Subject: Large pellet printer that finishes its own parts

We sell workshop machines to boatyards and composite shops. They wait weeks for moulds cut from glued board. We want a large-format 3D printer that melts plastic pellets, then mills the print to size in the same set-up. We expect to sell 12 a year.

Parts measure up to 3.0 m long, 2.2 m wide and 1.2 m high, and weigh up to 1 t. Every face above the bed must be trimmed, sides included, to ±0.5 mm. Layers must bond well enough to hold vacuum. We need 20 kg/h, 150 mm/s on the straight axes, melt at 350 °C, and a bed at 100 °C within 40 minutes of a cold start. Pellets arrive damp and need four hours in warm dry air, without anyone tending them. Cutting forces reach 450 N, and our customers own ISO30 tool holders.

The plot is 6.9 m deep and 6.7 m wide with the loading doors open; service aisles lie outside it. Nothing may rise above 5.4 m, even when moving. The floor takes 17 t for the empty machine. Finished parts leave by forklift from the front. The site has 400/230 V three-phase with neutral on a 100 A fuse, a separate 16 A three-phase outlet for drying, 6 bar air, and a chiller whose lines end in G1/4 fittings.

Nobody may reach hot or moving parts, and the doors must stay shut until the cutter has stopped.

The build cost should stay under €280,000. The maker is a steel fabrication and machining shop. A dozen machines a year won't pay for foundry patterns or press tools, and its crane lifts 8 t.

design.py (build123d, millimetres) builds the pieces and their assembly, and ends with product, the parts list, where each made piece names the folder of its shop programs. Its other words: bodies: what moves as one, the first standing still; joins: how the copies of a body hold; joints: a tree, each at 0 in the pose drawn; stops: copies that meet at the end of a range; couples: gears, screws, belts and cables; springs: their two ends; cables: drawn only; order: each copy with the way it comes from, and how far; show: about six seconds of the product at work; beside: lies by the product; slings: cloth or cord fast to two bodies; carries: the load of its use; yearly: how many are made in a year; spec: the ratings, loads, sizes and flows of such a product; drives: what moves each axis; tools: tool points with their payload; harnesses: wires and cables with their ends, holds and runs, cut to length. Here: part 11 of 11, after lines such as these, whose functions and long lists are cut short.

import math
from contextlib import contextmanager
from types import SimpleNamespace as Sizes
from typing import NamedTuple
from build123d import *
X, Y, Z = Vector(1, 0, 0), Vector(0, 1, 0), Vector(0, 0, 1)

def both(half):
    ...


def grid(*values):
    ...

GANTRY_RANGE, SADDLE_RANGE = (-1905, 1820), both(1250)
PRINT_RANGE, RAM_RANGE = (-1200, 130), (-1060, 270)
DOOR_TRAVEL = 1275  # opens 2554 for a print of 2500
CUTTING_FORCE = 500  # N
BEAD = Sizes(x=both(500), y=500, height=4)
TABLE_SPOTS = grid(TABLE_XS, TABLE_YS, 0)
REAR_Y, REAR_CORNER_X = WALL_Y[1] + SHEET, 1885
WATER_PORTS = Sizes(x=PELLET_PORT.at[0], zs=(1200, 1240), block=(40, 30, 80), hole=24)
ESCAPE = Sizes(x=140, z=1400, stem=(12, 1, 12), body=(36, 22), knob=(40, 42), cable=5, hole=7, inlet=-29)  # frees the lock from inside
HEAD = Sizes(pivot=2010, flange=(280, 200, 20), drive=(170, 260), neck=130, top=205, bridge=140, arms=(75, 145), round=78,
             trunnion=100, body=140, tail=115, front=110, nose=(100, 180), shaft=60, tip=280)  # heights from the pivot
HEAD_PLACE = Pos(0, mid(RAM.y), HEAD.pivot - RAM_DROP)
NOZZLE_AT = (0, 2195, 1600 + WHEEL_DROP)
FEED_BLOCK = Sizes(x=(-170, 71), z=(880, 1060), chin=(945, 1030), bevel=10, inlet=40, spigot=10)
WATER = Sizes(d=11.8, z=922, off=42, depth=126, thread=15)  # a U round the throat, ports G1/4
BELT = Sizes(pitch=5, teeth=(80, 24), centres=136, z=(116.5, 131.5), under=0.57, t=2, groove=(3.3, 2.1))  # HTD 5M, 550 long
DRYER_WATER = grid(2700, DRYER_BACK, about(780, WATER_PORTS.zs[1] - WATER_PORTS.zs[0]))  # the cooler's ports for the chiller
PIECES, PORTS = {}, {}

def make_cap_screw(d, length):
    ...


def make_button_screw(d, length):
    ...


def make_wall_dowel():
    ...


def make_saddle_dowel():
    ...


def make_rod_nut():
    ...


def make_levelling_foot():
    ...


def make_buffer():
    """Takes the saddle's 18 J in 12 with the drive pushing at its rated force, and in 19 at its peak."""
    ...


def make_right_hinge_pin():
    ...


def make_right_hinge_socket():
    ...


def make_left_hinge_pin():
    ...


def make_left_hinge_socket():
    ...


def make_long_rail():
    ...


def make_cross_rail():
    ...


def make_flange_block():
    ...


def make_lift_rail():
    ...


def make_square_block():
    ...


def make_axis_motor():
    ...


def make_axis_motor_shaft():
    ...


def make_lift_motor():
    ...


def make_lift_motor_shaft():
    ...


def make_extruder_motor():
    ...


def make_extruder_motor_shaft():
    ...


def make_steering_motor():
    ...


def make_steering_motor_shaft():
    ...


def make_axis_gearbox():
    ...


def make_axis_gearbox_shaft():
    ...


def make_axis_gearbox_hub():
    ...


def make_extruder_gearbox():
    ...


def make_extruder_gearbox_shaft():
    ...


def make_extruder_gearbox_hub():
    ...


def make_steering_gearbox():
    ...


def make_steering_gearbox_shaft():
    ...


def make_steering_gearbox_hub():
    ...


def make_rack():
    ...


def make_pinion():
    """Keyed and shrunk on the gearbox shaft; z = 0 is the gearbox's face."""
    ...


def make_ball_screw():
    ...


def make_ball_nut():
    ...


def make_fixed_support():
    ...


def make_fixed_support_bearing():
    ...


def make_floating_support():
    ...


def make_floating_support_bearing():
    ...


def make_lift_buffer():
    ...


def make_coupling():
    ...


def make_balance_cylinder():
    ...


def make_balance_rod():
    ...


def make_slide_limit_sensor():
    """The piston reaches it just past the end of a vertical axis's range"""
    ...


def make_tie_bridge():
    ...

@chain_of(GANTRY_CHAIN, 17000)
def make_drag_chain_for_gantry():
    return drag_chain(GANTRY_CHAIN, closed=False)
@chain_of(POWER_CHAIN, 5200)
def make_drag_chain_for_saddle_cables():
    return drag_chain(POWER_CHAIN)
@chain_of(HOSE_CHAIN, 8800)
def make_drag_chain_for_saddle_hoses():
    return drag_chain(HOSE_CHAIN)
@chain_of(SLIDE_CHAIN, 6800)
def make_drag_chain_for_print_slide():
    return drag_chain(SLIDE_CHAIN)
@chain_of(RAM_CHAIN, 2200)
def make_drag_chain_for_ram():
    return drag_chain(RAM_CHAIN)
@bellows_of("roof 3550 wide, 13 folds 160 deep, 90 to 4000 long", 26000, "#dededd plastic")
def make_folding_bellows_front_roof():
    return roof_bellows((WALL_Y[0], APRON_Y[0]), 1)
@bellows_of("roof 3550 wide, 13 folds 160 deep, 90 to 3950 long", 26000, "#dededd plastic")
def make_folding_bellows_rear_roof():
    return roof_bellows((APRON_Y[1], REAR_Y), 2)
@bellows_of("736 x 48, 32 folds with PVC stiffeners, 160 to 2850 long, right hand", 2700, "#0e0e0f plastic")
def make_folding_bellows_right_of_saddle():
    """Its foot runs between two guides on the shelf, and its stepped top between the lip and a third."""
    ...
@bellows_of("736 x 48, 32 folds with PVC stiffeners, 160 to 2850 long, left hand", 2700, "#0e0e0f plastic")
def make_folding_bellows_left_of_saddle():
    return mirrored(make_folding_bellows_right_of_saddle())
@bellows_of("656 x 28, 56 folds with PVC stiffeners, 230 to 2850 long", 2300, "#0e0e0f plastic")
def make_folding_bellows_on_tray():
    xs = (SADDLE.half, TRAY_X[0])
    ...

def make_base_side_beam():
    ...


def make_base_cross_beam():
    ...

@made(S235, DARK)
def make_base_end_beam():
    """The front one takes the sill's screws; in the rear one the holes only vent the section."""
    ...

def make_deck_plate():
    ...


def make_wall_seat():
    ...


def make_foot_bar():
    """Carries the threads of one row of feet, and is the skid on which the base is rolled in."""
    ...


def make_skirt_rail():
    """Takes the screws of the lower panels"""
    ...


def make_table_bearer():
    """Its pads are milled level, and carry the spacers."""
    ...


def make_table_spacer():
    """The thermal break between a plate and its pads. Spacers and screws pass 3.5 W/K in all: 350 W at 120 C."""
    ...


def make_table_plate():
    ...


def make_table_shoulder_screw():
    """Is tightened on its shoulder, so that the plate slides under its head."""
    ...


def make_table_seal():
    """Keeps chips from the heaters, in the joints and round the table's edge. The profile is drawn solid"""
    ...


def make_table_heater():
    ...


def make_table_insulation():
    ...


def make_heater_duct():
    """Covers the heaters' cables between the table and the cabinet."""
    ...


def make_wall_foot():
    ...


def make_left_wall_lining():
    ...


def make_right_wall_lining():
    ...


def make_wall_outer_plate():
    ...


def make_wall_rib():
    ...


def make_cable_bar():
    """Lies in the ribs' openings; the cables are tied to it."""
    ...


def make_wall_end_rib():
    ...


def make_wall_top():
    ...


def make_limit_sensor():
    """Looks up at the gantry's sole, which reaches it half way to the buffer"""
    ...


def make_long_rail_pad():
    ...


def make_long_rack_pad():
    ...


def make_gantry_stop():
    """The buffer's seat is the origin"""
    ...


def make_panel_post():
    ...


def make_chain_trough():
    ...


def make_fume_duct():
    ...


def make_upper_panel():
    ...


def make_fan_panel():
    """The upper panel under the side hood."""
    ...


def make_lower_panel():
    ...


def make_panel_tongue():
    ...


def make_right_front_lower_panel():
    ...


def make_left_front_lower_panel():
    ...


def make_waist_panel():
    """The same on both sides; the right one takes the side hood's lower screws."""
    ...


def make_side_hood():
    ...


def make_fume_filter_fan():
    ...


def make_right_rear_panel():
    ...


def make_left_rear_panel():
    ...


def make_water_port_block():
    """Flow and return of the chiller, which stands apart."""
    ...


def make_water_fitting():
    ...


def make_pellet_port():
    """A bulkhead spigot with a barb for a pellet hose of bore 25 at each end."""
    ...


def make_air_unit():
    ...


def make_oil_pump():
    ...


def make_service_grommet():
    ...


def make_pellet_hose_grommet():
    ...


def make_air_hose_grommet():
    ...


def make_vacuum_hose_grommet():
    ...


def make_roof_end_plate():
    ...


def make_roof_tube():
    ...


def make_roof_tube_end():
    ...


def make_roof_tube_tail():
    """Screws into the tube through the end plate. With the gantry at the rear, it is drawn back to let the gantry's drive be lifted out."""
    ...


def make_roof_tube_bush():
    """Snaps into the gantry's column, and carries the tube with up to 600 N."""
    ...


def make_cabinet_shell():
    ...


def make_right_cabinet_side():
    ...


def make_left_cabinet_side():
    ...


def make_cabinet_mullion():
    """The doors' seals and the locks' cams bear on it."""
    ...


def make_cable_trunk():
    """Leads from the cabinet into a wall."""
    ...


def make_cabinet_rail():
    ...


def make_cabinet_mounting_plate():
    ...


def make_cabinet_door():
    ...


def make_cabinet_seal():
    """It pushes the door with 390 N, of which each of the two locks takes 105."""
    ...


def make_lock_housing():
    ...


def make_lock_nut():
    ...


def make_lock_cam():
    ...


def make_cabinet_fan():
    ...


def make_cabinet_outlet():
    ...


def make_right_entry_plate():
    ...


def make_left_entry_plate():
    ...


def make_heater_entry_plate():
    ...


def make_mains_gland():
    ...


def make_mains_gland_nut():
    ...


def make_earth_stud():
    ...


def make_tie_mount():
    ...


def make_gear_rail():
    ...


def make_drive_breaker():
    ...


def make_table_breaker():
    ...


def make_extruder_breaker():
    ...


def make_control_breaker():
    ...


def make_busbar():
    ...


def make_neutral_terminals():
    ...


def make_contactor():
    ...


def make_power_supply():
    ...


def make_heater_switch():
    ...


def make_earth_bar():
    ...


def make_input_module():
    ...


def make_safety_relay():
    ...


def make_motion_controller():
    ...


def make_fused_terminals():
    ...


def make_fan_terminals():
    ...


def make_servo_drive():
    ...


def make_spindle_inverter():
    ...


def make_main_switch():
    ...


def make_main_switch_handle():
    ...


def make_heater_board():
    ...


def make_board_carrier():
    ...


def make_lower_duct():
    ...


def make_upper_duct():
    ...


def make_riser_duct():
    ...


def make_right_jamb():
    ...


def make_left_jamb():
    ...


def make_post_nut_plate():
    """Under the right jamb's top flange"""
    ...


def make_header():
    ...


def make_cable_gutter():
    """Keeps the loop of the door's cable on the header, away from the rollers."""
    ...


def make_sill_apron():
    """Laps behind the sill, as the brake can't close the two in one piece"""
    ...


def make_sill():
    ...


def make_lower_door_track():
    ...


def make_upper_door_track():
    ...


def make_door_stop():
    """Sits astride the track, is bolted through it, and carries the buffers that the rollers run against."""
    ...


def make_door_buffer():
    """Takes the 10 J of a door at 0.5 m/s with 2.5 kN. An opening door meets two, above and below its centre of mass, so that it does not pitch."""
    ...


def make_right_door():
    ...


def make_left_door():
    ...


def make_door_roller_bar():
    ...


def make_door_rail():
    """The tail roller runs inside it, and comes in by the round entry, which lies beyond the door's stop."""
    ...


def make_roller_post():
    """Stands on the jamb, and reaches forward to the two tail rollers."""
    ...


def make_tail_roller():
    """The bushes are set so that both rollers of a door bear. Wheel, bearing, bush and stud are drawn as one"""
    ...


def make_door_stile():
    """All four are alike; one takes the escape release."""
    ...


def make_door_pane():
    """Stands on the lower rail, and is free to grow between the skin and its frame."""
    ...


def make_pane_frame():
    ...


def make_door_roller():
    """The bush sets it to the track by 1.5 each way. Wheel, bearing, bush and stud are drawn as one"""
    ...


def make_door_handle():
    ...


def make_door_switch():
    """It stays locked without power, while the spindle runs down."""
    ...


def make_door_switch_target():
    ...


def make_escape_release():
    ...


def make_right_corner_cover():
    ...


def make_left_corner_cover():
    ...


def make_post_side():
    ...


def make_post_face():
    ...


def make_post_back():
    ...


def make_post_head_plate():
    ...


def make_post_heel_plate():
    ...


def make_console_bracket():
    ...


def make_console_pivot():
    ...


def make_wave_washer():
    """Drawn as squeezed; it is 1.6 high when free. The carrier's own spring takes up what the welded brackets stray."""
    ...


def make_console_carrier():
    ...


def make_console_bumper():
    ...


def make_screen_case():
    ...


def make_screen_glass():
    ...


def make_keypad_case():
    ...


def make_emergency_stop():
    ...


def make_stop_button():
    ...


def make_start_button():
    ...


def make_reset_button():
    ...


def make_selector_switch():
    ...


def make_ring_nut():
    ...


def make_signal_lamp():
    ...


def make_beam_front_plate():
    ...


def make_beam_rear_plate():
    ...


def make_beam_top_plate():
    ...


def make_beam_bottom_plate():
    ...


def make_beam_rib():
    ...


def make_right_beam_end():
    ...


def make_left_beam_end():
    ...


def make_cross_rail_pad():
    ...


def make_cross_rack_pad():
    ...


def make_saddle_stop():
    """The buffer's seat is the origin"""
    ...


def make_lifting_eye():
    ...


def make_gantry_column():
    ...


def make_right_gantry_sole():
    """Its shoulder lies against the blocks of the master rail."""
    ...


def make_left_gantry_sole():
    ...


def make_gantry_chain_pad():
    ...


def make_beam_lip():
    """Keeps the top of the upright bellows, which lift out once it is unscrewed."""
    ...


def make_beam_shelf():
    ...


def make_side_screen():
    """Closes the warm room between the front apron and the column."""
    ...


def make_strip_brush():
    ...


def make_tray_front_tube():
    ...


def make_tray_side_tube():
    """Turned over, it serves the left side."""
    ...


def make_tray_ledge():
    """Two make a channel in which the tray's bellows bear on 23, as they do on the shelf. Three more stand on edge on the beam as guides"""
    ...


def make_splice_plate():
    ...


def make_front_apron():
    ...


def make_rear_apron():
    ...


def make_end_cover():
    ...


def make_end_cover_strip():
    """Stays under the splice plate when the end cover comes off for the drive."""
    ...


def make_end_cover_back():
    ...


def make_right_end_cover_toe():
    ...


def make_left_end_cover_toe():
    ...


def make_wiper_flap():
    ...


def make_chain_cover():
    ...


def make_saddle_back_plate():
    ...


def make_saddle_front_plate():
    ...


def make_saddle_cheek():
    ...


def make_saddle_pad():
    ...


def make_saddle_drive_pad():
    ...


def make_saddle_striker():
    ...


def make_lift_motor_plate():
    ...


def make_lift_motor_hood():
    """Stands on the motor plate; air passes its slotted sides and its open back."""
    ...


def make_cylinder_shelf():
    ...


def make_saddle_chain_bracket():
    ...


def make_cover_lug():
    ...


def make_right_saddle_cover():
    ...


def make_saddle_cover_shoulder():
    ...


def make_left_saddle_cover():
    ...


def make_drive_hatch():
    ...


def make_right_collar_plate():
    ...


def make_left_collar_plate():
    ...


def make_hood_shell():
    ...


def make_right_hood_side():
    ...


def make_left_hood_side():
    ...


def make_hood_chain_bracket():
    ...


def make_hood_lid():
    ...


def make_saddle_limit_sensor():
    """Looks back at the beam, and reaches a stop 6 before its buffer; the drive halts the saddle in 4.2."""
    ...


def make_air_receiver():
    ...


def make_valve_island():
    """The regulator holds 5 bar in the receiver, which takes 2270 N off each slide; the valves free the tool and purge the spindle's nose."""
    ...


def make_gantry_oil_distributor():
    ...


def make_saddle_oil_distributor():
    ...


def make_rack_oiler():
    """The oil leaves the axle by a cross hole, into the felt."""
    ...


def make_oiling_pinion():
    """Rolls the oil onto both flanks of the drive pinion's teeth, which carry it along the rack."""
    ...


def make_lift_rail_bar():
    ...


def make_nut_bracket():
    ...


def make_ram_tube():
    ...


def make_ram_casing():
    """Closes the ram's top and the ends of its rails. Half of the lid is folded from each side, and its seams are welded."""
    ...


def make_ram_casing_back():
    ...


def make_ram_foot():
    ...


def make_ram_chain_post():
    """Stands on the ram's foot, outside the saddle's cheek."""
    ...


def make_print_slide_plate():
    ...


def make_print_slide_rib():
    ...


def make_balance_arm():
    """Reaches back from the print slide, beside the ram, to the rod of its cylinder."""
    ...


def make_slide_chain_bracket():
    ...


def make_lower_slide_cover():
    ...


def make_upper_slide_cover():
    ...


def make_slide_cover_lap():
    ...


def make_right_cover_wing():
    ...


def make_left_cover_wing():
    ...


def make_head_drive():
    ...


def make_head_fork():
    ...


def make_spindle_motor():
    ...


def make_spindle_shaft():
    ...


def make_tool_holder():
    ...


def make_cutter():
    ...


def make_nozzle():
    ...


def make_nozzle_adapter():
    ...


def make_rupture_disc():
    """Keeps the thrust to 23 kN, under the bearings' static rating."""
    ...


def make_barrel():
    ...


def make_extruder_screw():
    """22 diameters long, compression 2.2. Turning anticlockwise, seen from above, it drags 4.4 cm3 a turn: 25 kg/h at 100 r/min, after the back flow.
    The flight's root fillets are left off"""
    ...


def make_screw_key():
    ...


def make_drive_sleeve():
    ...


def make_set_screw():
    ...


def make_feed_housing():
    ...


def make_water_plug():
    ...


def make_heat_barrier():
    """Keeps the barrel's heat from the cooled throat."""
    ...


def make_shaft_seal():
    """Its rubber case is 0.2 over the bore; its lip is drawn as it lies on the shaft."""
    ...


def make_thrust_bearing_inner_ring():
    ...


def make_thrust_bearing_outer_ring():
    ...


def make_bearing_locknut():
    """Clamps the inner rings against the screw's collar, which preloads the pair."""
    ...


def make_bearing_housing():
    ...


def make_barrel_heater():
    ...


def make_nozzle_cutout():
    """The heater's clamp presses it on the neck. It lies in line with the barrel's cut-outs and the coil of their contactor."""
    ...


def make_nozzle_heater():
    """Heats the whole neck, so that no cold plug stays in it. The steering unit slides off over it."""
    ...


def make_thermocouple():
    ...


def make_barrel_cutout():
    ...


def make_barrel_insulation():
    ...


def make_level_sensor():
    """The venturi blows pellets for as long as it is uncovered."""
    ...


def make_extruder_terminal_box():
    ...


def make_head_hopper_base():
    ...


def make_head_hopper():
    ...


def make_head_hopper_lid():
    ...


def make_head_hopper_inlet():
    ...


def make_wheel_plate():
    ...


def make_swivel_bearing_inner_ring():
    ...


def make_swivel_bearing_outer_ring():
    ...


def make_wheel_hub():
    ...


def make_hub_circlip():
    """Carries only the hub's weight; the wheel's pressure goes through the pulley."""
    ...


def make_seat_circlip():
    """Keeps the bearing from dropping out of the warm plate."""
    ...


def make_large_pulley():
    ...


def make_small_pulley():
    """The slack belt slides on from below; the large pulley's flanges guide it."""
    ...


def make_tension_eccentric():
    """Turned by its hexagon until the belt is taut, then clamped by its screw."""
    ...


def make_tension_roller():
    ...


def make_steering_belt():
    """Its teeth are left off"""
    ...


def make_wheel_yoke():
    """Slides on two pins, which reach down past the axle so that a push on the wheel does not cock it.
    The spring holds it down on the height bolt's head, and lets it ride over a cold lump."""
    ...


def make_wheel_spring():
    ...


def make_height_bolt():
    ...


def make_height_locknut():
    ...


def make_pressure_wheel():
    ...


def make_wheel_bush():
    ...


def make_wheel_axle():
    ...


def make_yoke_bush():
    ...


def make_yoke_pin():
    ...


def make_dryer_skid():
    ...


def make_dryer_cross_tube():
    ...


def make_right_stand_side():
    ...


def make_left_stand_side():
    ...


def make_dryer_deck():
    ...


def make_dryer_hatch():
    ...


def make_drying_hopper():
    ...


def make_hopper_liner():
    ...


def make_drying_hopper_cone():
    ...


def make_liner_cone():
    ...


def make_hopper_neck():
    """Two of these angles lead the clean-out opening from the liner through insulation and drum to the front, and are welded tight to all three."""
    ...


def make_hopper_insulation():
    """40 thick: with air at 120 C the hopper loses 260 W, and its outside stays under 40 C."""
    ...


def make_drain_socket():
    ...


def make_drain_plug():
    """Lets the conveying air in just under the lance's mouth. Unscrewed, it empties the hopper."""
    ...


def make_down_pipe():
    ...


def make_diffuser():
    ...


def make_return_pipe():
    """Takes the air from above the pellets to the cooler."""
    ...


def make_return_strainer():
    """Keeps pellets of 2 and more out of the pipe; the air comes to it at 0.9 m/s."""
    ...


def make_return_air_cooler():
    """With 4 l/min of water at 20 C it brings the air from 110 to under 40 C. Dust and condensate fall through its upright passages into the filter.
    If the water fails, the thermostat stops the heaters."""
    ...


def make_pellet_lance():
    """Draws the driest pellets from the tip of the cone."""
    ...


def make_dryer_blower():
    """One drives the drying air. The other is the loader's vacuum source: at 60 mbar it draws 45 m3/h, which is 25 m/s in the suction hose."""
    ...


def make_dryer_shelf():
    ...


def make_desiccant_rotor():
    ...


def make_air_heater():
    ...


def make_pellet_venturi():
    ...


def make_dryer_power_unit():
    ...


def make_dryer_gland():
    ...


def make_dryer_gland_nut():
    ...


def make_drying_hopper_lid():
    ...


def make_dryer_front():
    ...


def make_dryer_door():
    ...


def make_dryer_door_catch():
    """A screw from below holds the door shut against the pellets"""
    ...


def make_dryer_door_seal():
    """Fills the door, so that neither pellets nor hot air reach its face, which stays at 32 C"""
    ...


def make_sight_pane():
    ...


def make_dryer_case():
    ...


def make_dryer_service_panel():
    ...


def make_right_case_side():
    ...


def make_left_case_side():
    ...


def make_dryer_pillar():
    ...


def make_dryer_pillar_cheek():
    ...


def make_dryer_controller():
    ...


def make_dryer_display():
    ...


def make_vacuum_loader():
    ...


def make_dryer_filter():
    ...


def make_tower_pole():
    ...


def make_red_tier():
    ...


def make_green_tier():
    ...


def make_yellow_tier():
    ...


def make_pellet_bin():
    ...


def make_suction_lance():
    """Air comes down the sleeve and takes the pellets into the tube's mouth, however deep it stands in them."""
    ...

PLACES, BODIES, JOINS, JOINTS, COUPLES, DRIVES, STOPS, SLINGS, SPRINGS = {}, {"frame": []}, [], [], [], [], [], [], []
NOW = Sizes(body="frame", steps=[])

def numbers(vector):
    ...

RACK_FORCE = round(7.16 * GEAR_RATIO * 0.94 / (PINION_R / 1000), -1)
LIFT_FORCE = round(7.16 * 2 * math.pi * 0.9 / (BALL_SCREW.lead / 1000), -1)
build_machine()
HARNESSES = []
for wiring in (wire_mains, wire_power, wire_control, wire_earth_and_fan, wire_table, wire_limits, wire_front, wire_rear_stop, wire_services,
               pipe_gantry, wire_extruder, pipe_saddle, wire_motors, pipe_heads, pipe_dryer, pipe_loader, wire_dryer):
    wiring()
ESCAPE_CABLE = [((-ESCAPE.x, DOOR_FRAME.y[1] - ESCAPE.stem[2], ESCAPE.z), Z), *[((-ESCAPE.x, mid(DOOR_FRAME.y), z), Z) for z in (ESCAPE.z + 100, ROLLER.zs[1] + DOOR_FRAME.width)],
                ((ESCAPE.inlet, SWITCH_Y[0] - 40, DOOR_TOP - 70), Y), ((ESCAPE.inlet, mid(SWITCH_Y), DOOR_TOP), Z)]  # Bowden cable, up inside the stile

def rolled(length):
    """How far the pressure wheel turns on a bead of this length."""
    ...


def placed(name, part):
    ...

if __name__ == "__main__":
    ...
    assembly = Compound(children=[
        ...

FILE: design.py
        *placed("Base side beam", make_base_side_beam()),  # Base side beam
        *placed("Base cross beam", make_base_cross_beam()),  # Base cross beam
        *placed("Foot bar", make_foot_bar()),  # Foot bar
        *placed("Skirt rail", make_skirt_rail()),  # Skirt rail
        *placed("Deck plate", make_deck_plate()),  # Deck plate
        *placed("Wall seat", make_wall_seat()),  # Wall seat
        *placed("Table bearer", make_table_bearer()),  # Table bearer
        *placed("Table spacer", make_table_spacer()),  # Table spacer
        *placed("Heater duct", make_heater_duct()),  # Heater duct
        *placed("Earth stud", make_earth_stud()),  # Earth stud
        *placed("Levelling foot", make_levelling_foot()),  # Levelling foot
        *placed("Wall foot", make_wall_foot()),  # Wall foot
        *placed("Right wall lining", make_right_wall_lining()),  # Right wall lining
        *placed("Wall rib", make_wall_rib()),  # Wall rib
        *placed("Cable bar", make_cable_bar()),  # Cable bar
        *placed("Wall end rib", make_wall_end_rib()),  # Wall end rib
        *placed("Fume duct", make_fume_duct()),  # Fume duct
        *placed("Wall outer plate", make_wall_outer_plate()),  # Wall outer plate
        *placed("Wall top", make_wall_top()),  # Wall top
        *placed("Long rail pad", make_long_rail_pad()),  # Long rail pad
        *placed("Long rack pad", make_long_rack_pad()),  # Long rack pad
        *placed("Gantry stop", make_gantry_stop()),  # Gantry stop
        *placed("Panel post", make_panel_post()),  # Panel post
        *placed("Chain trough", make_chain_trough()),  # Chain trough
        *placed("Waist panel", make_waist_panel()),  # Waist panel
        *placed("Wall dowel", make_wall_dowel()),  # Wall dowel
        *placed("Limit sensor", make_limit_sensor()),  # Limit sensor
        *placed("Saddle limit sensor", make_saddle_limit_sensor()),  # Saddle limit sensor
        *placed("Slide limit sensor", make_slide_limit_sensor()),  # Slide limit sensor
        *placed("Air receiver", make_air_receiver()),  # Air receiver
        *placed("Valve island", make_valve_island()),  # Valve island
        *placed("Gantry oil distributor", make_gantry_oil_distributor()),  # Gantry oil distributor
        *placed("Saddle oil distributor", make_saddle_oil_distributor()),  # Saddle oil distributor
        *placed("Rack oiler", make_rack_oiler()),  # Rack oiler
        *placed("Oiling pinion", make_oiling_pinion()),  # Oiling pinion
        *placed("Long rail", make_long_rail()),  # Long rail
        *placed("Buffer", make_buffer()),  # Buffer
        *placed("Rack", make_rack()),  # Rack
        *placed("Left wall lining", make_left_wall_lining()),  # Left wall lining
        *placed("Tie bridge", make_tie_bridge()),  # Tie bridge
        *placed("Table insulation", make_table_insulation()),  # Table insulation
        *placed("Table plate", make_table_plate()),  # Table plate
        *placed("Table heater", make_table_heater()),  # Table heater
        *placed("Table shoulder screw", make_table_shoulder_screw()),  # Table shoulder screw
        *placed("Table seal", make_table_seal()),  # Table seal
        *placed("Flange block", make_flange_block()),  # Flange block
        *placed("Beam front plate", make_beam_front_plate()),  # Beam front plate
        *placed("Beam bottom plate", make_beam_bottom_plate()),  # Beam bottom plate
        *placed("Beam rib", make_beam_rib()),  # Beam rib
        *placed("Beam top plate", make_beam_top_plate()),  # Beam top plate
        *placed("Beam rear plate", make_beam_rear_plate()),  # Beam rear plate
        *placed("Right beam end", make_right_beam_end()),  # Right beam end
        *placed("Left beam end", make_left_beam_end()),  # Left beam end
        *placed("Cross rail pad", make_cross_rail_pad()),  # Cross rail pad
        *placed("Cross rack pad", make_cross_rack_pad()),  # Cross rack pad
        *placed("Saddle stop", make_saddle_stop()),  # Saddle stop
        *placed("Lifting eye", make_lifting_eye()),  # Lifting eye
        *placed("Gantry chain pad", make_gantry_chain_pad()),  # Gantry chain pad
        *placed("Gantry column", make_gantry_column()),  # Gantry column
        *placed("Right gantry sole", make_right_gantry_sole()),  # Right gantry sole
        *placed("Left gantry sole", make_left_gantry_sole()),  # Left gantry sole
        *placed("Side screen", make_side_screen()),  # Side screen
        *placed("Beam shelf", make_beam_shelf()),  # Beam shelf
        *placed("Beam lip", make_beam_lip()),  # Beam lip
        *placed("Roof tube bush", make_roof_tube_bush()),  # Roof tube bush
        *placed("Cross rail", make_cross_rail()),  # Cross rail
        *placed("Axis gearbox", make_axis_gearbox()),  # Axis gearbox
        *placed("Axis gearbox shaft", make_axis_gearbox_shaft()),  # Axis gearbox shaft
        *placed("Axis gearbox hub", make_axis_gearbox_hub()),  # Axis gearbox hub
        *placed("Axis motor", make_axis_motor()),  # Axis motor
        *placed("Axis motor shaft", make_axis_motor_shaft()),  # Axis motor shaft
        *placed("Pinion", make_pinion()),  # Pinion
        *placed("Strip brush", make_strip_brush()),  # Strip brush
        *placed("Saddle back plate", make_saddle_back_plate()),  # Saddle back plate
        *placed("Saddle cheek", make_saddle_cheek()),  # Saddle cheek
        *placed("Saddle pad", make_saddle_pad()),  # Saddle pad
        *placed("Saddle drive pad", make_saddle_drive_pad()),  # Saddle drive pad
        *placed("Saddle striker", make_saddle_striker()),  # Saddle striker
        *placed("Saddle chain bracket", make_saddle_chain_bracket()),  # Saddle chain bracket
        *placed("Cylinder shelf", make_cylinder_shelf()),  # Cylinder shelf
        *placed("Tie mount", make_tie_mount()),  # Tie mount
        *placed("Floating support", make_floating_support()),  # Floating support
        *placed("Floating support bearing", make_floating_support_bearing()),  # Floating support bearing
        *placed("Lift buffer", make_lift_buffer()),  # Lift buffer
        *placed("Ram tube", make_ram_tube()),  # Ram tube
        *placed("Ram foot", make_ram_foot()),  # Ram foot
        *placed("Lift rail bar", make_lift_rail_bar()),  # Lift rail bar
        *placed("Nut bracket", make_nut_bracket()),  # Nut bracket
        *placed("Lift rail", make_lift_rail()),  # Lift rail
        *placed("Square block", make_square_block()),  # Square block
        *placed("Ram chain post", make_ram_chain_post()),  # Ram chain post
        *placed("Ram casing", make_ram_casing()),  # Ram casing
        *placed("Ram casing back", make_ram_casing_back()),  # Ram casing back
        *placed("Lift motor hood", make_lift_motor_hood()),  # Lift motor hood
        *placed("Head drive", make_head_drive()),  # Head drive
        *placed("Head fork", make_head_fork()),  # Head fork
        *placed("Spindle motor", make_spindle_motor()),  # Spindle motor
        *placed("Spindle shaft", make_spindle_shaft()),  # Spindle shaft
        *placed("Tool holder", make_tool_holder()),  # Tool holder
        *placed("Cutter", make_cutter()),  # Cutter
        *placed("Ball screw", make_ball_screw()),  # Ball screw
        *placed("Ball nut", make_ball_nut()),  # Ball nut
        *placed("Fixed support", make_fixed_support()),  # Fixed support
        *placed("Fixed support bearing", make_fixed_support_bearing()),  # Fixed support bearing
        *placed("Coupling", make_coupling()),  # Coupling
        *placed("Lift motor plate", make_lift_motor_plate()),  # Lift motor plate
        *placed("Lift motor", make_lift_motor()),  # Lift motor
        *placed("Lift motor shaft", make_lift_motor_shaft()),  # Lift motor shaft
        *placed("Saddle front plate", make_saddle_front_plate()),  # Saddle front plate
        *placed("Cover lug", make_cover_lug()),  # Cover lug
        *placed("Print slide plate", make_print_slide_plate()),  # Print slide plate
        *placed("Print slide rib", make_print_slide_rib()),  # Print slide rib
        *placed("Balance arm", make_balance_arm()),  # Balance arm
        *placed("Slide chain bracket", make_slide_chain_bracket()),  # Slide chain bracket
        *placed("Wheel plate", make_wheel_plate()),  # Wheel plate
        *placed("Swivel bearing outer ring", make_swivel_bearing_outer_ring()),  # Swivel bearing outer ring
        *placed("Swivel bearing inner ring", make_swivel_bearing_inner_ring()),  # Swivel bearing inner ring
        *placed("Steering gearbox", make_steering_gearbox()),  # Steering gearbox
        *placed("Steering gearbox shaft", make_steering_gearbox_shaft()),  # Steering gearbox shaft
        *placed("Steering gearbox hub", make_steering_gearbox_hub()),  # Steering gearbox hub
        *placed("Steering motor", make_steering_motor()),  # Steering motor
        *placed("Steering motor shaft", make_steering_motor_shaft()),  # Steering motor shaft
        *placed("Small pulley", make_small_pulley()),  # Small pulley
        *placed("Wheel hub", make_wheel_hub()),  # Wheel hub
        *placed("Yoke pin", make_yoke_pin()),  # Yoke pin
        *placed("Yoke bush", make_yoke_bush()),  # Yoke bush
        *placed("Hub circlip", make_hub_circlip()),  # Hub circlip
        *placed("Seat circlip", make_seat_circlip()),  # Seat circlip
        *placed("Large pulley", make_large_pulley()),  # Large pulley
        *placed("Wheel yoke", make_wheel_yoke()),  # Wheel yoke
        *placed("Height bolt", make_height_bolt()),  # Height bolt
        *placed("Pressure wheel", make_pressure_wheel()),  # Pressure wheel
        *placed("Wheel bush", make_wheel_bush()),  # Wheel bush
        *placed("Wheel axle", make_wheel_axle()),  # Wheel axle
        *placed("Steering belt", make_steering_belt()),  # Steering belt
        *placed("Tension eccentric", make_tension_eccentric()),  # Tension eccentric
        *placed("Tension roller", make_tension_roller()),  # Tension roller
        *placed("Feed housing", make_feed_housing()),  # Feed housing
        *placed("Water plug", make_water_plug()),  # Water plug
        *placed("Water fitting", make_water_fitting()),  # Water fitting
        *placed("Heat barrier", make_heat_barrier()),  # Heat barrier
        *placed("Barrel insulation", make_barrel_insulation()),  # Barrel insulation
        *placed("Barrel cutout", make_barrel_cutout()),  # Barrel cutout
        *placed("Level sensor", make_level_sensor()),  # Level sensor
        *placed("Height locknut", make_height_locknut()),  # Height locknut
        *placed("Wheel spring", make_wheel_spring()),  # Wheel spring
        *placed("Barrel", make_barrel()),  # Barrel
        *placed("Shaft seal", make_shaft_seal()),  # Shaft seal
        *placed("Extruder screw", make_extruder_screw()),  # Extruder screw
        *placed("Thrust bearing inner ring", make_thrust_bearing_inner_ring()),  # Thrust bearing inner ring
        *placed("Thrust bearing outer ring", make_thrust_bearing_outer_ring()),  # Thrust bearing outer ring
        *placed("Bearing locknut", make_bearing_locknut()),  # Bearing locknut
        *placed("Screw key", make_screw_key()),  # Screw key
        *placed("Drive sleeve", make_drive_sleeve()),  # Drive sleeve
        *placed("Set screw", make_set_screw()),  # Set screw
        *placed("Bearing housing", make_bearing_housing()),  # Bearing housing
        *placed("Extruder gearbox", make_extruder_gearbox()),  # Extruder gearbox
        *placed("Extruder gearbox shaft", make_extruder_gearbox_shaft()),  # Extruder gearbox shaft
        *placed("Extruder gearbox hub", make_extruder_gearbox_hub()),  # Extruder gearbox hub
        *placed("Extruder motor", make_extruder_motor()),  # Extruder motor
        *placed("Extruder motor shaft", make_extruder_motor_shaft()),  # Extruder motor shaft
        *placed("Barrel heater", make_barrel_heater()),  # Barrel heater
        *placed("Thermocouple", make_thermocouple()),  # Thermocouple
        *placed("Nozzle adapter", make_nozzle_adapter()),  # Nozzle adapter
        *placed("Rupture disc", make_rupture_disc()),  # Rupture disc
        *placed("Nozzle", make_nozzle()),  # Nozzle
        *placed("Head hopper base", make_head_hopper_base()),  # Head hopper base
        *placed("Head hopper", make_head_hopper()),  # Head hopper
        *placed("Head hopper lid", make_head_hopper_lid()),  # Head hopper lid
        *placed("Head hopper inlet", make_head_hopper_inlet()),  # Head hopper inlet
        *placed("Nozzle heater", make_nozzle_heater()),  # Nozzle heater
        *placed("Nozzle cutout", make_nozzle_cutout()),  # Nozzle cutout
        *placed("Extruder terminal box", make_extruder_terminal_box()),  # Extruder terminal box
        *placed("Saddle dowel", make_saddle_dowel()),  # Saddle dowel
        *placed("Balance cylinder", make_balance_cylinder()),  # Balance cylinder
        *placed("Balance rod", make_balance_rod()),  # Balance rod
        *placed("Rod nut", make_rod_nut()),  # Rod nut
        *placed("Right collar plate", make_right_collar_plate()),  # Right collar plate
        *placed("Left collar plate", make_left_collar_plate()),  # Left collar plate
        *placed("Cabinet shell", make_cabinet_shell()),  # Cabinet shell
        *placed("Cabinet rail", make_cabinet_rail()),  # Cabinet rail
        *placed("Right cabinet side", make_right_cabinet_side()),  # Right cabinet side
        *placed("Right hinge pin", make_right_hinge_pin()),  # Right hinge pin
        *placed("Cable trunk", make_cable_trunk()),  # Cable trunk
        *placed("Left cabinet side", make_left_cabinet_side()),  # Left cabinet side
        *placed("Left hinge pin", make_left_hinge_pin()),  # Left hinge pin
        *placed("Right entry plate", make_right_entry_plate()),  # Right entry plate
        *placed("Left entry plate", make_left_entry_plate()),  # Left entry plate
        *placed("Cabinet mounting plate", make_cabinet_mounting_plate()),  # Cabinet mounting plate
        *placed("Gear rail", make_gear_rail()),  # Gear rail
        *placed("Lower duct", make_lower_duct()),  # Lower duct
        *placed("Upper duct", make_upper_duct()),  # Upper duct
        *placed("Riser duct", make_riser_duct()),  # Riser duct
        *placed("Drive breaker", make_drive_breaker()),  # Drive breaker
        *placed("Table breaker", make_table_breaker()),  # Table breaker
        *placed("Extruder breaker", make_extruder_breaker()),  # Extruder breaker
        *placed("Control breaker", make_control_breaker()),  # Control breaker
        *placed("Busbar", make_busbar()),  # Busbar
        *placed("Neutral terminals", make_neutral_terminals()),  # Neutral terminals
        *placed("Contactor", make_contactor()),  # Contactor
        *placed("Power supply", make_power_supply()),  # Power supply
        *placed("Heater switch", make_heater_switch()),  # Heater switch
        *placed("Earth bar", make_earth_bar()),  # Earth bar
        *placed("Input module", make_input_module()),  # Input module
        *placed("Safety relay", make_safety_relay()),  # Safety relay
        *placed("Fused terminals", make_fused_terminals()),  # Fused terminals
        *placed("Fan terminals", make_fan_terminals()),  # Fan terminals
        *placed("Motion controller", make_motion_controller()),  # Motion controller
        *placed("Board carrier", make_board_carrier()),  # Board carrier
        *placed("Heater board", make_heater_board()),  # Heater board
        *placed("Servo drive", make_servo_drive()),  # Servo drive
        *placed("Spindle inverter", make_spindle_inverter()),  # Spindle inverter
        *placed("Heater entry plate", make_heater_entry_plate()),  # Heater entry plate
        *placed("Right rear panel", make_right_rear_panel()),  # Right rear panel
        *placed("Pellet port", make_pellet_port()),  # Pellet port
        *placed("Left rear panel", make_left_rear_panel()),  # Left rear panel
        *placed("Water port block", make_water_port_block()),  # Water port block
        *placed("Service grommet", make_service_grommet()),  # Service grommet
        *placed("Pellet hose grommet", make_pellet_hose_grommet()),  # Pellet hose grommet
        *placed("Air hose grommet", make_air_hose_grommet()),  # Air hose grommet
        *placed("Air unit", make_air_unit()),  # Air unit
        *placed("Oil pump", make_oil_pump()),  # Oil pump

        *placed("Mains gland", make_mains_gland()),  # Mains gland
        *placed("Mains gland nut", make_mains_gland_nut()),  # Mains gland nut
        *placed("Main switch", make_main_switch()),  # Main switch
        *placed("Main switch handle", make_main_switch_handle()),  # Main switch handle
        *placed("Hood shell", make_hood_shell()),  # Hood shell
        *placed("Right hood side", make_right_hood_side()),  # Right hood side
        *placed("Hood chain bracket", make_hood_chain_bracket()),  # Hood chain bracket
        *placed("Left hood side", make_left_hood_side()),  # Left hood side
        *placed("Right saddle cover", make_right_saddle_cover()),  # Right saddle cover
        *placed("Saddle cover shoulder", make_saddle_cover_shoulder()),  # Saddle cover shoulder
        *placed("Drive hatch", make_drive_hatch()),  # Drive hatch
        *placed("Left saddle cover", make_left_saddle_cover()),  # Left saddle cover
        *placed("Hood lid", make_hood_lid()),  # Hood lid
        *placed("Upper slide cover", make_upper_slide_cover()),  # Upper slide cover
        *placed("Slide cover lap", make_slide_cover_lap()),  # Slide cover lap
        *placed("Right cover wing", make_right_cover_wing()),  # Right cover wing
        *placed("Left cover wing", make_left_cover_wing()),  # Left cover wing
        *placed("Lower slide cover", make_lower_slide_cover()),  # Lower slide cover
        *placed("Chain cover", make_chain_cover()),  # Chain cover
        *placed("Tray front tube", make_tray_front_tube()),  # Tray front tube
        *placed("Tray ledge", make_tray_ledge()),  # Tray ledge
        *placed("Tray side tube", make_tray_side_tube()),  # Tray side tube
        *placed("End cover", make_end_cover()),  # End cover
        *placed("End cover back", make_end_cover_back()),  # End cover back
        *placed("End cover strip", make_end_cover_strip()),  # End cover strip
        *placed("Right end cover toe", make_right_end_cover_toe()),  # Right end cover toe
        *placed("Wiper flap", make_wiper_flap()),  # Wiper flap
        *placed("Splice plate", make_splice_plate()),  # Splice plate
        *placed("Left end cover toe", make_left_end_cover_toe()),  # Left end cover toe
        *placed("Front apron", make_front_apron()),  # Front apron
        *placed("Rear apron", make_rear_apron()),  # Rear apron
        *placed("Sill", make_sill()),  # Sill
        *placed("Sill apron", make_sill_apron()),  # Sill apron
        *placed("Lower door track", make_lower_door_track()),  # Lower door track
        *placed("Right jamb", make_right_jamb()),  # Right jamb
        *placed("Left jamb", make_left_jamb()),  # Left jamb
        *placed("Header", make_header()),  # Header
        *placed("Upper door track", make_upper_door_track()),  # Upper door track
        *placed("Cable gutter", make_cable_gutter()),  # Cable gutter
        *placed("Tail roller", make_tail_roller()),  # Tail roller
        *placed("Roof tube", make_roof_tube()),  # Roof tube
        *placed("Roof tube end", make_roof_tube_end()),  # Roof tube end
        *placed("Roof end plate", make_roof_end_plate()),  # Roof end plate
        *placed("Roof tube tail", make_roof_tube_tail()),  # Roof tube tail
        *placed("Door stop", make_door_stop()),  # Door stop
        *placed("Door buffer", make_door_buffer()),  # Door buffer
        *placed("Post nut plate", make_post_nut_plate()),  # Post nut plate
        *placed("Roller post", make_roller_post()),  # Roller post
        *placed("Right door", make_right_door()),  # Right door
        *placed("Door roller bar", make_door_roller_bar()),  # Door roller bar
        *placed("Door rail", make_door_rail()),  # Door rail
        *placed("Door stile", make_door_stile()),  # Door stile
        *placed("Door pane", make_door_pane()),  # Door pane
        *placed("Pane frame", make_pane_frame()),  # Pane frame
        *placed("Door handle", make_door_handle()),  # Door handle
        *placed("Door roller", make_door_roller()),  # Door roller
        *placed("Door switch target", make_door_switch_target()),  # Door switch target
        *placed("Right corner cover", make_right_corner_cover()),  # Right corner cover
        *placed("Left door", make_left_door()),  # Left door
        *placed("Door switch", make_door_switch()),  # Door switch
        *placed("Escape release", make_escape_release()),  # Escape release
        *placed("Left corner cover", make_left_corner_cover()),  # Left corner cover
        *placed("Post face", make_post_face()),  # Post face
        *placed("Post side", make_post_side()),  # Post side
        *placed("Post back", make_post_back()),  # Post back
        *placed("Post head plate", make_post_head_plate()),  # Post head plate
        *placed("Post heel plate", make_post_heel_plate()),  # Post heel plate
        *placed("Console bracket", make_console_bracket()),  # Console bracket
        *placed("Signal lamp", make_signal_lamp()),  # Signal lamp
        *placed("Keypad case", make_keypad_case()),  # Keypad case
        *placed("Emergency stop", make_emergency_stop()),  # Emergency stop
        *placed("Ring nut", make_ring_nut()),  # Ring nut
        *placed("Stop button", make_stop_button()),  # Stop button
        *placed("Start button", make_start_button()),  # Start button
        *placed("Reset button", make_reset_button()),  # Reset button
        *placed("Selector switch", make_selector_switch()),  # Selector switch
        *placed("Console carrier", make_console_carrier()),  # Console carrier
        *placed("Screen case", make_screen_case()),  # Screen case
        *placed("Screen glass", make_screen_glass()),  # Screen glass
        *placed("Console bumper", make_console_bumper()),  # Console bumper
        *placed("Wave washer", make_wave_washer()),  # Wave washer
        *placed("Console pivot", make_console_pivot()),  # Console pivot
        *placed("Fan panel", make_fan_panel()),  # Fan panel
        *placed("Fume filter fan", make_fume_filter_fan()),  # Fume filter fan
        *placed("Upper panel", make_upper_panel()),  # Upper panel
        *placed("Right front lower panel", make_right_front_lower_panel()),  # Right front lower panel
        *placed("Lower panel", make_lower_panel()),  # Lower panel
        *placed("Panel tongue", make_panel_tongue()),  # Panel tongue
        *placed("Left front lower panel", make_left_front_lower_panel()),  # Left front lower panel
        *placed("Side hood", make_side_hood()),  # Side hood
        *placed("Cabinet mullion", make_cabinet_mullion()),  # Cabinet mullion
        *placed("Cabinet door", make_cabinet_door()),  # Cabinet door
        *placed("Right hinge socket", make_right_hinge_socket()),  # Right hinge socket
        *placed("Cabinet seal", make_cabinet_seal()),  # Cabinet seal
        *placed("Lock housing", make_lock_housing()),  # Lock housing
        *placed("Lock nut", make_lock_nut()),  # Lock nut
        *placed("Lock cam", make_lock_cam()),  # Lock cam
        *placed("Cabinet fan", make_cabinet_fan()),  # Cabinet fan
        *placed("Left hinge socket", make_left_hinge_socket()),  # Left hinge socket
        *placed("Cabinet outlet", make_cabinet_outlet()),  # Cabinet outlet
        *placed("Dryer skid", make_dryer_skid()),  # Dryer skid
        *placed("Dryer cross tube", make_dryer_cross_tube()),  # Dryer cross tube
        *placed("Right stand side", make_right_stand_side()),  # Right stand side
        *placed("Left stand side", make_left_stand_side()),  # Left stand side
        *placed("Dryer deck", make_dryer_deck()),  # Dryer deck
        *placed("Hopper liner", make_hopper_liner()),  # Hopper liner
        *placed("Hopper neck", make_hopper_neck()),  # Hopper neck
        *placed("Drying hopper", make_drying_hopper()),  # Drying hopper
        *placed("Drying hopper cone", make_drying_hopper_cone()),  # Drying hopper cone
        *placed("Hopper insulation", make_hopper_insulation()),  # Hopper insulation
        *placed("Pellet lance", make_pellet_lance()),  # Pellet lance
        *placed("Down pipe", make_down_pipe()),  # Down pipe
        *placed("Diffuser", make_diffuser()),  # Diffuser
        *placed("Return pipe", make_return_pipe()),  # Return pipe
        *placed("Return strainer", make_return_strainer()),  # Return strainer
        *placed("Return air cooler", make_return_air_cooler()),  # Return air cooler
        *placed("Liner cone", make_liner_cone()),  # Liner cone
        *placed("Drain socket", make_drain_socket()),  # Drain socket
        *placed("Drying hopper lid", make_drying_hopper_lid()),  # Drying hopper lid
        *placed("Drain plug", make_drain_plug()),  # Drain plug
        *placed("Dryer front", make_dryer_front()),  # Dryer front
        *placed("Dryer door catch", make_dryer_door_catch()),  # Dryer door catch
        *placed("Dryer case", make_dryer_case()),  # Dryer case
        *placed("Right case side", make_right_case_side()),  # Right case side
        *placed("Dryer shelf", make_dryer_shelf()),  # Dryer shelf
        *placed("Left case side", make_left_case_side()),  # Left case side
        *placed("Dryer pillar", make_dryer_pillar()),  # Dryer pillar
        *placed("Dryer pillar cheek", make_dryer_pillar_cheek()),  # Dryer pillar cheek
        *placed("Dryer door", make_dryer_door()),  # Dryer door
        *placed("Sight pane", make_sight_pane()),  # Sight pane
        *placed("Dryer door seal", make_dryer_door_seal()),  # Dryer door seal
        *placed("Dryer controller", make_dryer_controller()),  # Dryer controller
        *placed("Dryer display", make_dryer_display()),  # Dryer display
        *placed("Dryer filter", make_dryer_filter()),  # Dryer filter
        *placed("Dryer blower", make_dryer_blower()),  # Dryer blower
        *placed("Dryer power unit", make_dryer_power_unit()),  # Dryer power unit
        *placed("Dryer gland", make_dryer_gland()),  # Dryer gland
        *placed("Dryer gland nut", make_dryer_gland_nut()),  # Dryer gland nut
        *placed("Air heater", make_air_heater()),  # Air heater
        *placed("Desiccant rotor", make_desiccant_rotor()),  # Desiccant rotor
        *placed("Pellet venturi", make_pellet_venturi()),  # Pellet venturi
        *placed("Tower pole", make_tower_pole()),  # Tower pole
        *placed("Red tier", make_red_tier()),  # Red tier
        *placed("Green tier", make_green_tier()),  # Green tier
        *placed("Yellow tier", make_yellow_tier()),  # Yellow tier
        *placed("Dryer hatch", make_dryer_hatch()),  # Dryer hatch
        *placed("Dryer service panel", make_dryer_service_panel()),  # Dryer service panel
        *placed("Vacuum loader", make_vacuum_loader()),  # Vacuum loader
        *placed("Pellet bin", make_pellet_bin()),  # Pellet bin
        *placed("Suction lance", make_suction_lance()),  # Suction lance
        *placed("Vacuum hose grommet", make_vacuum_hose_grommet()),  # Vacuum hose grommet
        *placed("Button screw M5x8", make_button_screw(5, 8)),  # Button screw M5x8
        *placed("Button screw M6x10", make_button_screw(6, 10)),  # Button screw M6x10
        *placed("Button screw M8x12", make_button_screw(8, 12)),  # Button screw M8x12
        *placed("Cap screw M5x16", make_cap_screw(5, 16)),  # Cap screw M5x16
        *placed("Cap screw M6x30", make_cap_screw(6, 30)),  # Cap screw M6x30
        *placed("Cap screw M8x25", make_cap_screw(8, 25)),  # Cap screw M8x25
        *placed("Cap screw M8x35", make_cap_screw(8, 35)),  # Cap screw M8x35
        *placed("Cap screw M8x45", make_cap_screw(8, 45)),  # Cap screw M8x45
        *placed("Cap screw M10x20", make_cap_screw(10, 20)),  # Cap screw M10x20
        *placed("Cap screw M10x35", make_cap_screw(10, 35)),  # Cap screw M10x35
        *placed("Cap screw M10x40", make_cap_screw(10, 40)),  # Cap screw M10x40
        *placed("Cap screw M10x75", make_cap_screw(10, 75)),  # Cap screw M10x75
        *placed("Cap screw M12x40", make_cap_screw(12, 40)),  # Cap screw M12x40
        *placed("Cap screw M12x50", make_cap_screw(12, 50)),  # Cap screw M12x50
        *placed("Cap screw M12x65", make_cap_screw(12, 65)),  # Cap screw M12x65
        *placed("Cap screw M16x45", make_cap_screw(16, 45)),  # Cap screw M16x45
    ])

product = {
    "name": "Large-format pellet printer with five-axis milling head",
    "yearly": 12,

    "pieces": PIECES,
    "bodies": BODIES,
    "joins": JOINS,
    "joints": JOINTS,
    "stops": STOPS,
    "couples": COUPLES,
    "slings": SLINGS,  # the bellows fold between two bodies, and each is listed with one of them
    "springs": SPRINGS,
    "drives": DRIVES,
    "tools": [{"on": "Nozzle-1", "at": list(NOZZLE_AT), "payload_kg": 3},  # pellets and melt
              {"on": "Cutter-1", "at": numbers(HEAD_PLACE.position - Z * HEAD.tip), "payload_kg": 2}],
    # Supplies: 400/230 V with neutral, 65 kW installed and 70 A in use, from a 100 A fuse of the site, through the main switch to the busbar and the neutral block.
    #   C40, two contactors of the safety relay: three servo drives (3 x 1.5 kW racks; 2 x 1.5 kW lifts with brakes and the 3 kW screw;
    #     0.4 kW steering, A and C) and the inverter of the 8.5 kW spindle; 16 and 10 mm2. Through the chains, each servo has one hybrid cable
    #     for power, encoder and brake (1.5 mm2; 0.75 for steering, A and C), and the spindle four screened cores of 6 mm2 and 2x0.5 for its thermistor.
    #   2 x C32, contactor, solid-state relay: three table mats each, 6 kW and 15 A between two phases; 3x2.5, thermocouple and cut-out 4x0.34.
    #   C16, contactor, solid-state relay: three barrel zones and the nozzle, 230 V; 7x1.5 and 10x0.14 to the extruder's terminal box.
    #     Each mat, each barrel zone and the nozzle has a cut-out, which drops its group's contactor by way of the heater board.
    #   C6: cabinet fan (3x0.75), fume fan (3x1) and the 24 V 20 A supply. Its 4 A fuses feed the controller, the drives and brakes, the screen (2x1.5, Cat6),
    #     the heater board, the safety relay (stop buttons on the console, in the chamber and at the rear, 4x0.25 each;
    #     door lock 5x0.25, which it frees once the spindle stands and the input module reports bed, barrel and nozzle cool; limit sensors 3x0.34)
    #     and the input module (keys 8x0.25, lamp 4x0.25, air valves 5x0.34, oil pump 3x0.75,
    #     and 12x0.25 to the valve island, which gathers six limit sensors, 3x0.14, and the hopper's level sensor, 3x0.25).
    #   The dryer has a cord of its own, 400/230 V 13 A (5x2.5), to its power unit: drying blower and the loader's vacuum blower 4x1.5 each, rotor 5x1.5,
    #     heater 8x1.5, display and tower 4x0.25, return air thermostat and the reed switch of the loader's flap 2x0.25 each.
    #   Vacuum, 60 mbar: lance in the bin, suction hose 25, loader, its filter, vacuum hose 38, blower.
    #   Air, 6 bar: from the air unit to the dryer's venturi, which blows the pellets to the head's hopper, and to the valve island in the hood:
    #     5 bar through the receiver to both balance cylinders; tool release and sealing air to the milling head.
    #   Water, 4 bar, 4 l/min: port block, spindle, extruder throat, port block; and as much through the dryer's port block and cooler.
    #   Oil, 15 bar in pulses: pump, two distributors, 16 blocks and the felt pinions of the 3 rack drives.
    "harnesses": [harness.cut() for harness in HARNESSES],
    "cables": [{"d": ESCAPE.cable, "finish": "black rubber", "through": [["left door", list(at), numbers(way)] for at, way in ESCAPE_CABLE]}],
    "order": NOW.steps,
    "show": [{"move": {"right door": DOOR_TRAVEL, "left door": DOOR_TRAVEL}, "seconds": 0.8},
             {"move": {"print slide": PRINT_RANGE[0] + BEAD.height, "ram": RAM_RANGE[1], "saddle": BEAD.x[0]}, "seconds": 1},
             {"move": {"saddle": BEAD.x[1], "extruder screw": 720, "wheel": rolled(2 * BEAD.x[1])}, "seconds": 1.2, "steady": True},
             {"move": {"steering drive": 90 * BELT.teeth[0] / BELT.teeth[1]}, "seconds": 0.3},
             {"move": {"gantry": BEAD.y, "extruder screw": 1080, "wheel": rolled(2 * BEAD.x[1] + BEAD.y)}, "seconds": 0.6, "steady": True},
             {"move": {"print slide": 0, "ram": -700}, "seconds": 0.8},
             {"move": {"saddle": 0, "gantry": 0, "c axis": 180, "a axis": 60, "spindle": 3600}, "seconds": 1.4}],
    "beside": ["Dryer skid-1", "Pellet bin-1", "Suction lance-1"],
    "carries": [{"on": [f"Table plate-{k + 1}" for k in range(len(TABLE_SPOTS))], "newtons": 20000}],
    "spec": {"size": [None, 5962, 4800], "grams": 15000000,  # net mass; the machine holds no oil to speak of
             "volts": 400, "watts": 65000,
             "hot": {f"{name}-{k + 1}": celsius for name, celsius in (("Barrel heater", 400), ("Nozzle heater", 400), ("Table heater", 120), ("Air heater", 180))
                     for k in range(len(PLACES[name]))},
             "loads": [{"in": "Barrel-1", "bar": 200}, {"on": "Cutter-1", "newtons": CUTTING_FORCE, "way": [1, 0, 0]}],
             "work": [{"drive": axis, "by": "motor", "out": axis, "travel": end - start, "newtons": CUTTING_FORCE, "rated": rated} for axis, (start, end), rated in (
                 ("gantry", GANTRY_RANGE, 2 * RACK_FORCE), ("saddle", SADDLE_RANGE, RACK_FORCE), ("print slide", PRINT_RANGE, LIFT_FORCE), ("ram", RAM_RANGE, LIFT_FORCE))],
             "flows": [{"of": "water", "bar": 4, "bore": 7, **{
                 end: numbers(Vector(NOZZLE_AT) + (-FEED_BLOCK.x[1] - 18, y, WATER.z)) for end, y in zip(("in", "out"), both(WATER.off))}}],
             "mates": [["Spindle shaft-1", "ISO30 spindle"],
                       *[["Water port block-1", "G1/4 port", list(at), [0, 1, 0]] for at in grid(WATER_PORTS.x, REAR_Y + WATER_PORTS.block[1], WATER_PORTS.zs)],
                       *[["Water port block-2", "G1/4 port", [x, y + WATER_PORTS.block[1], z], [0, 1, 0]] for x, y, z in DRYER_WATER]]},
}
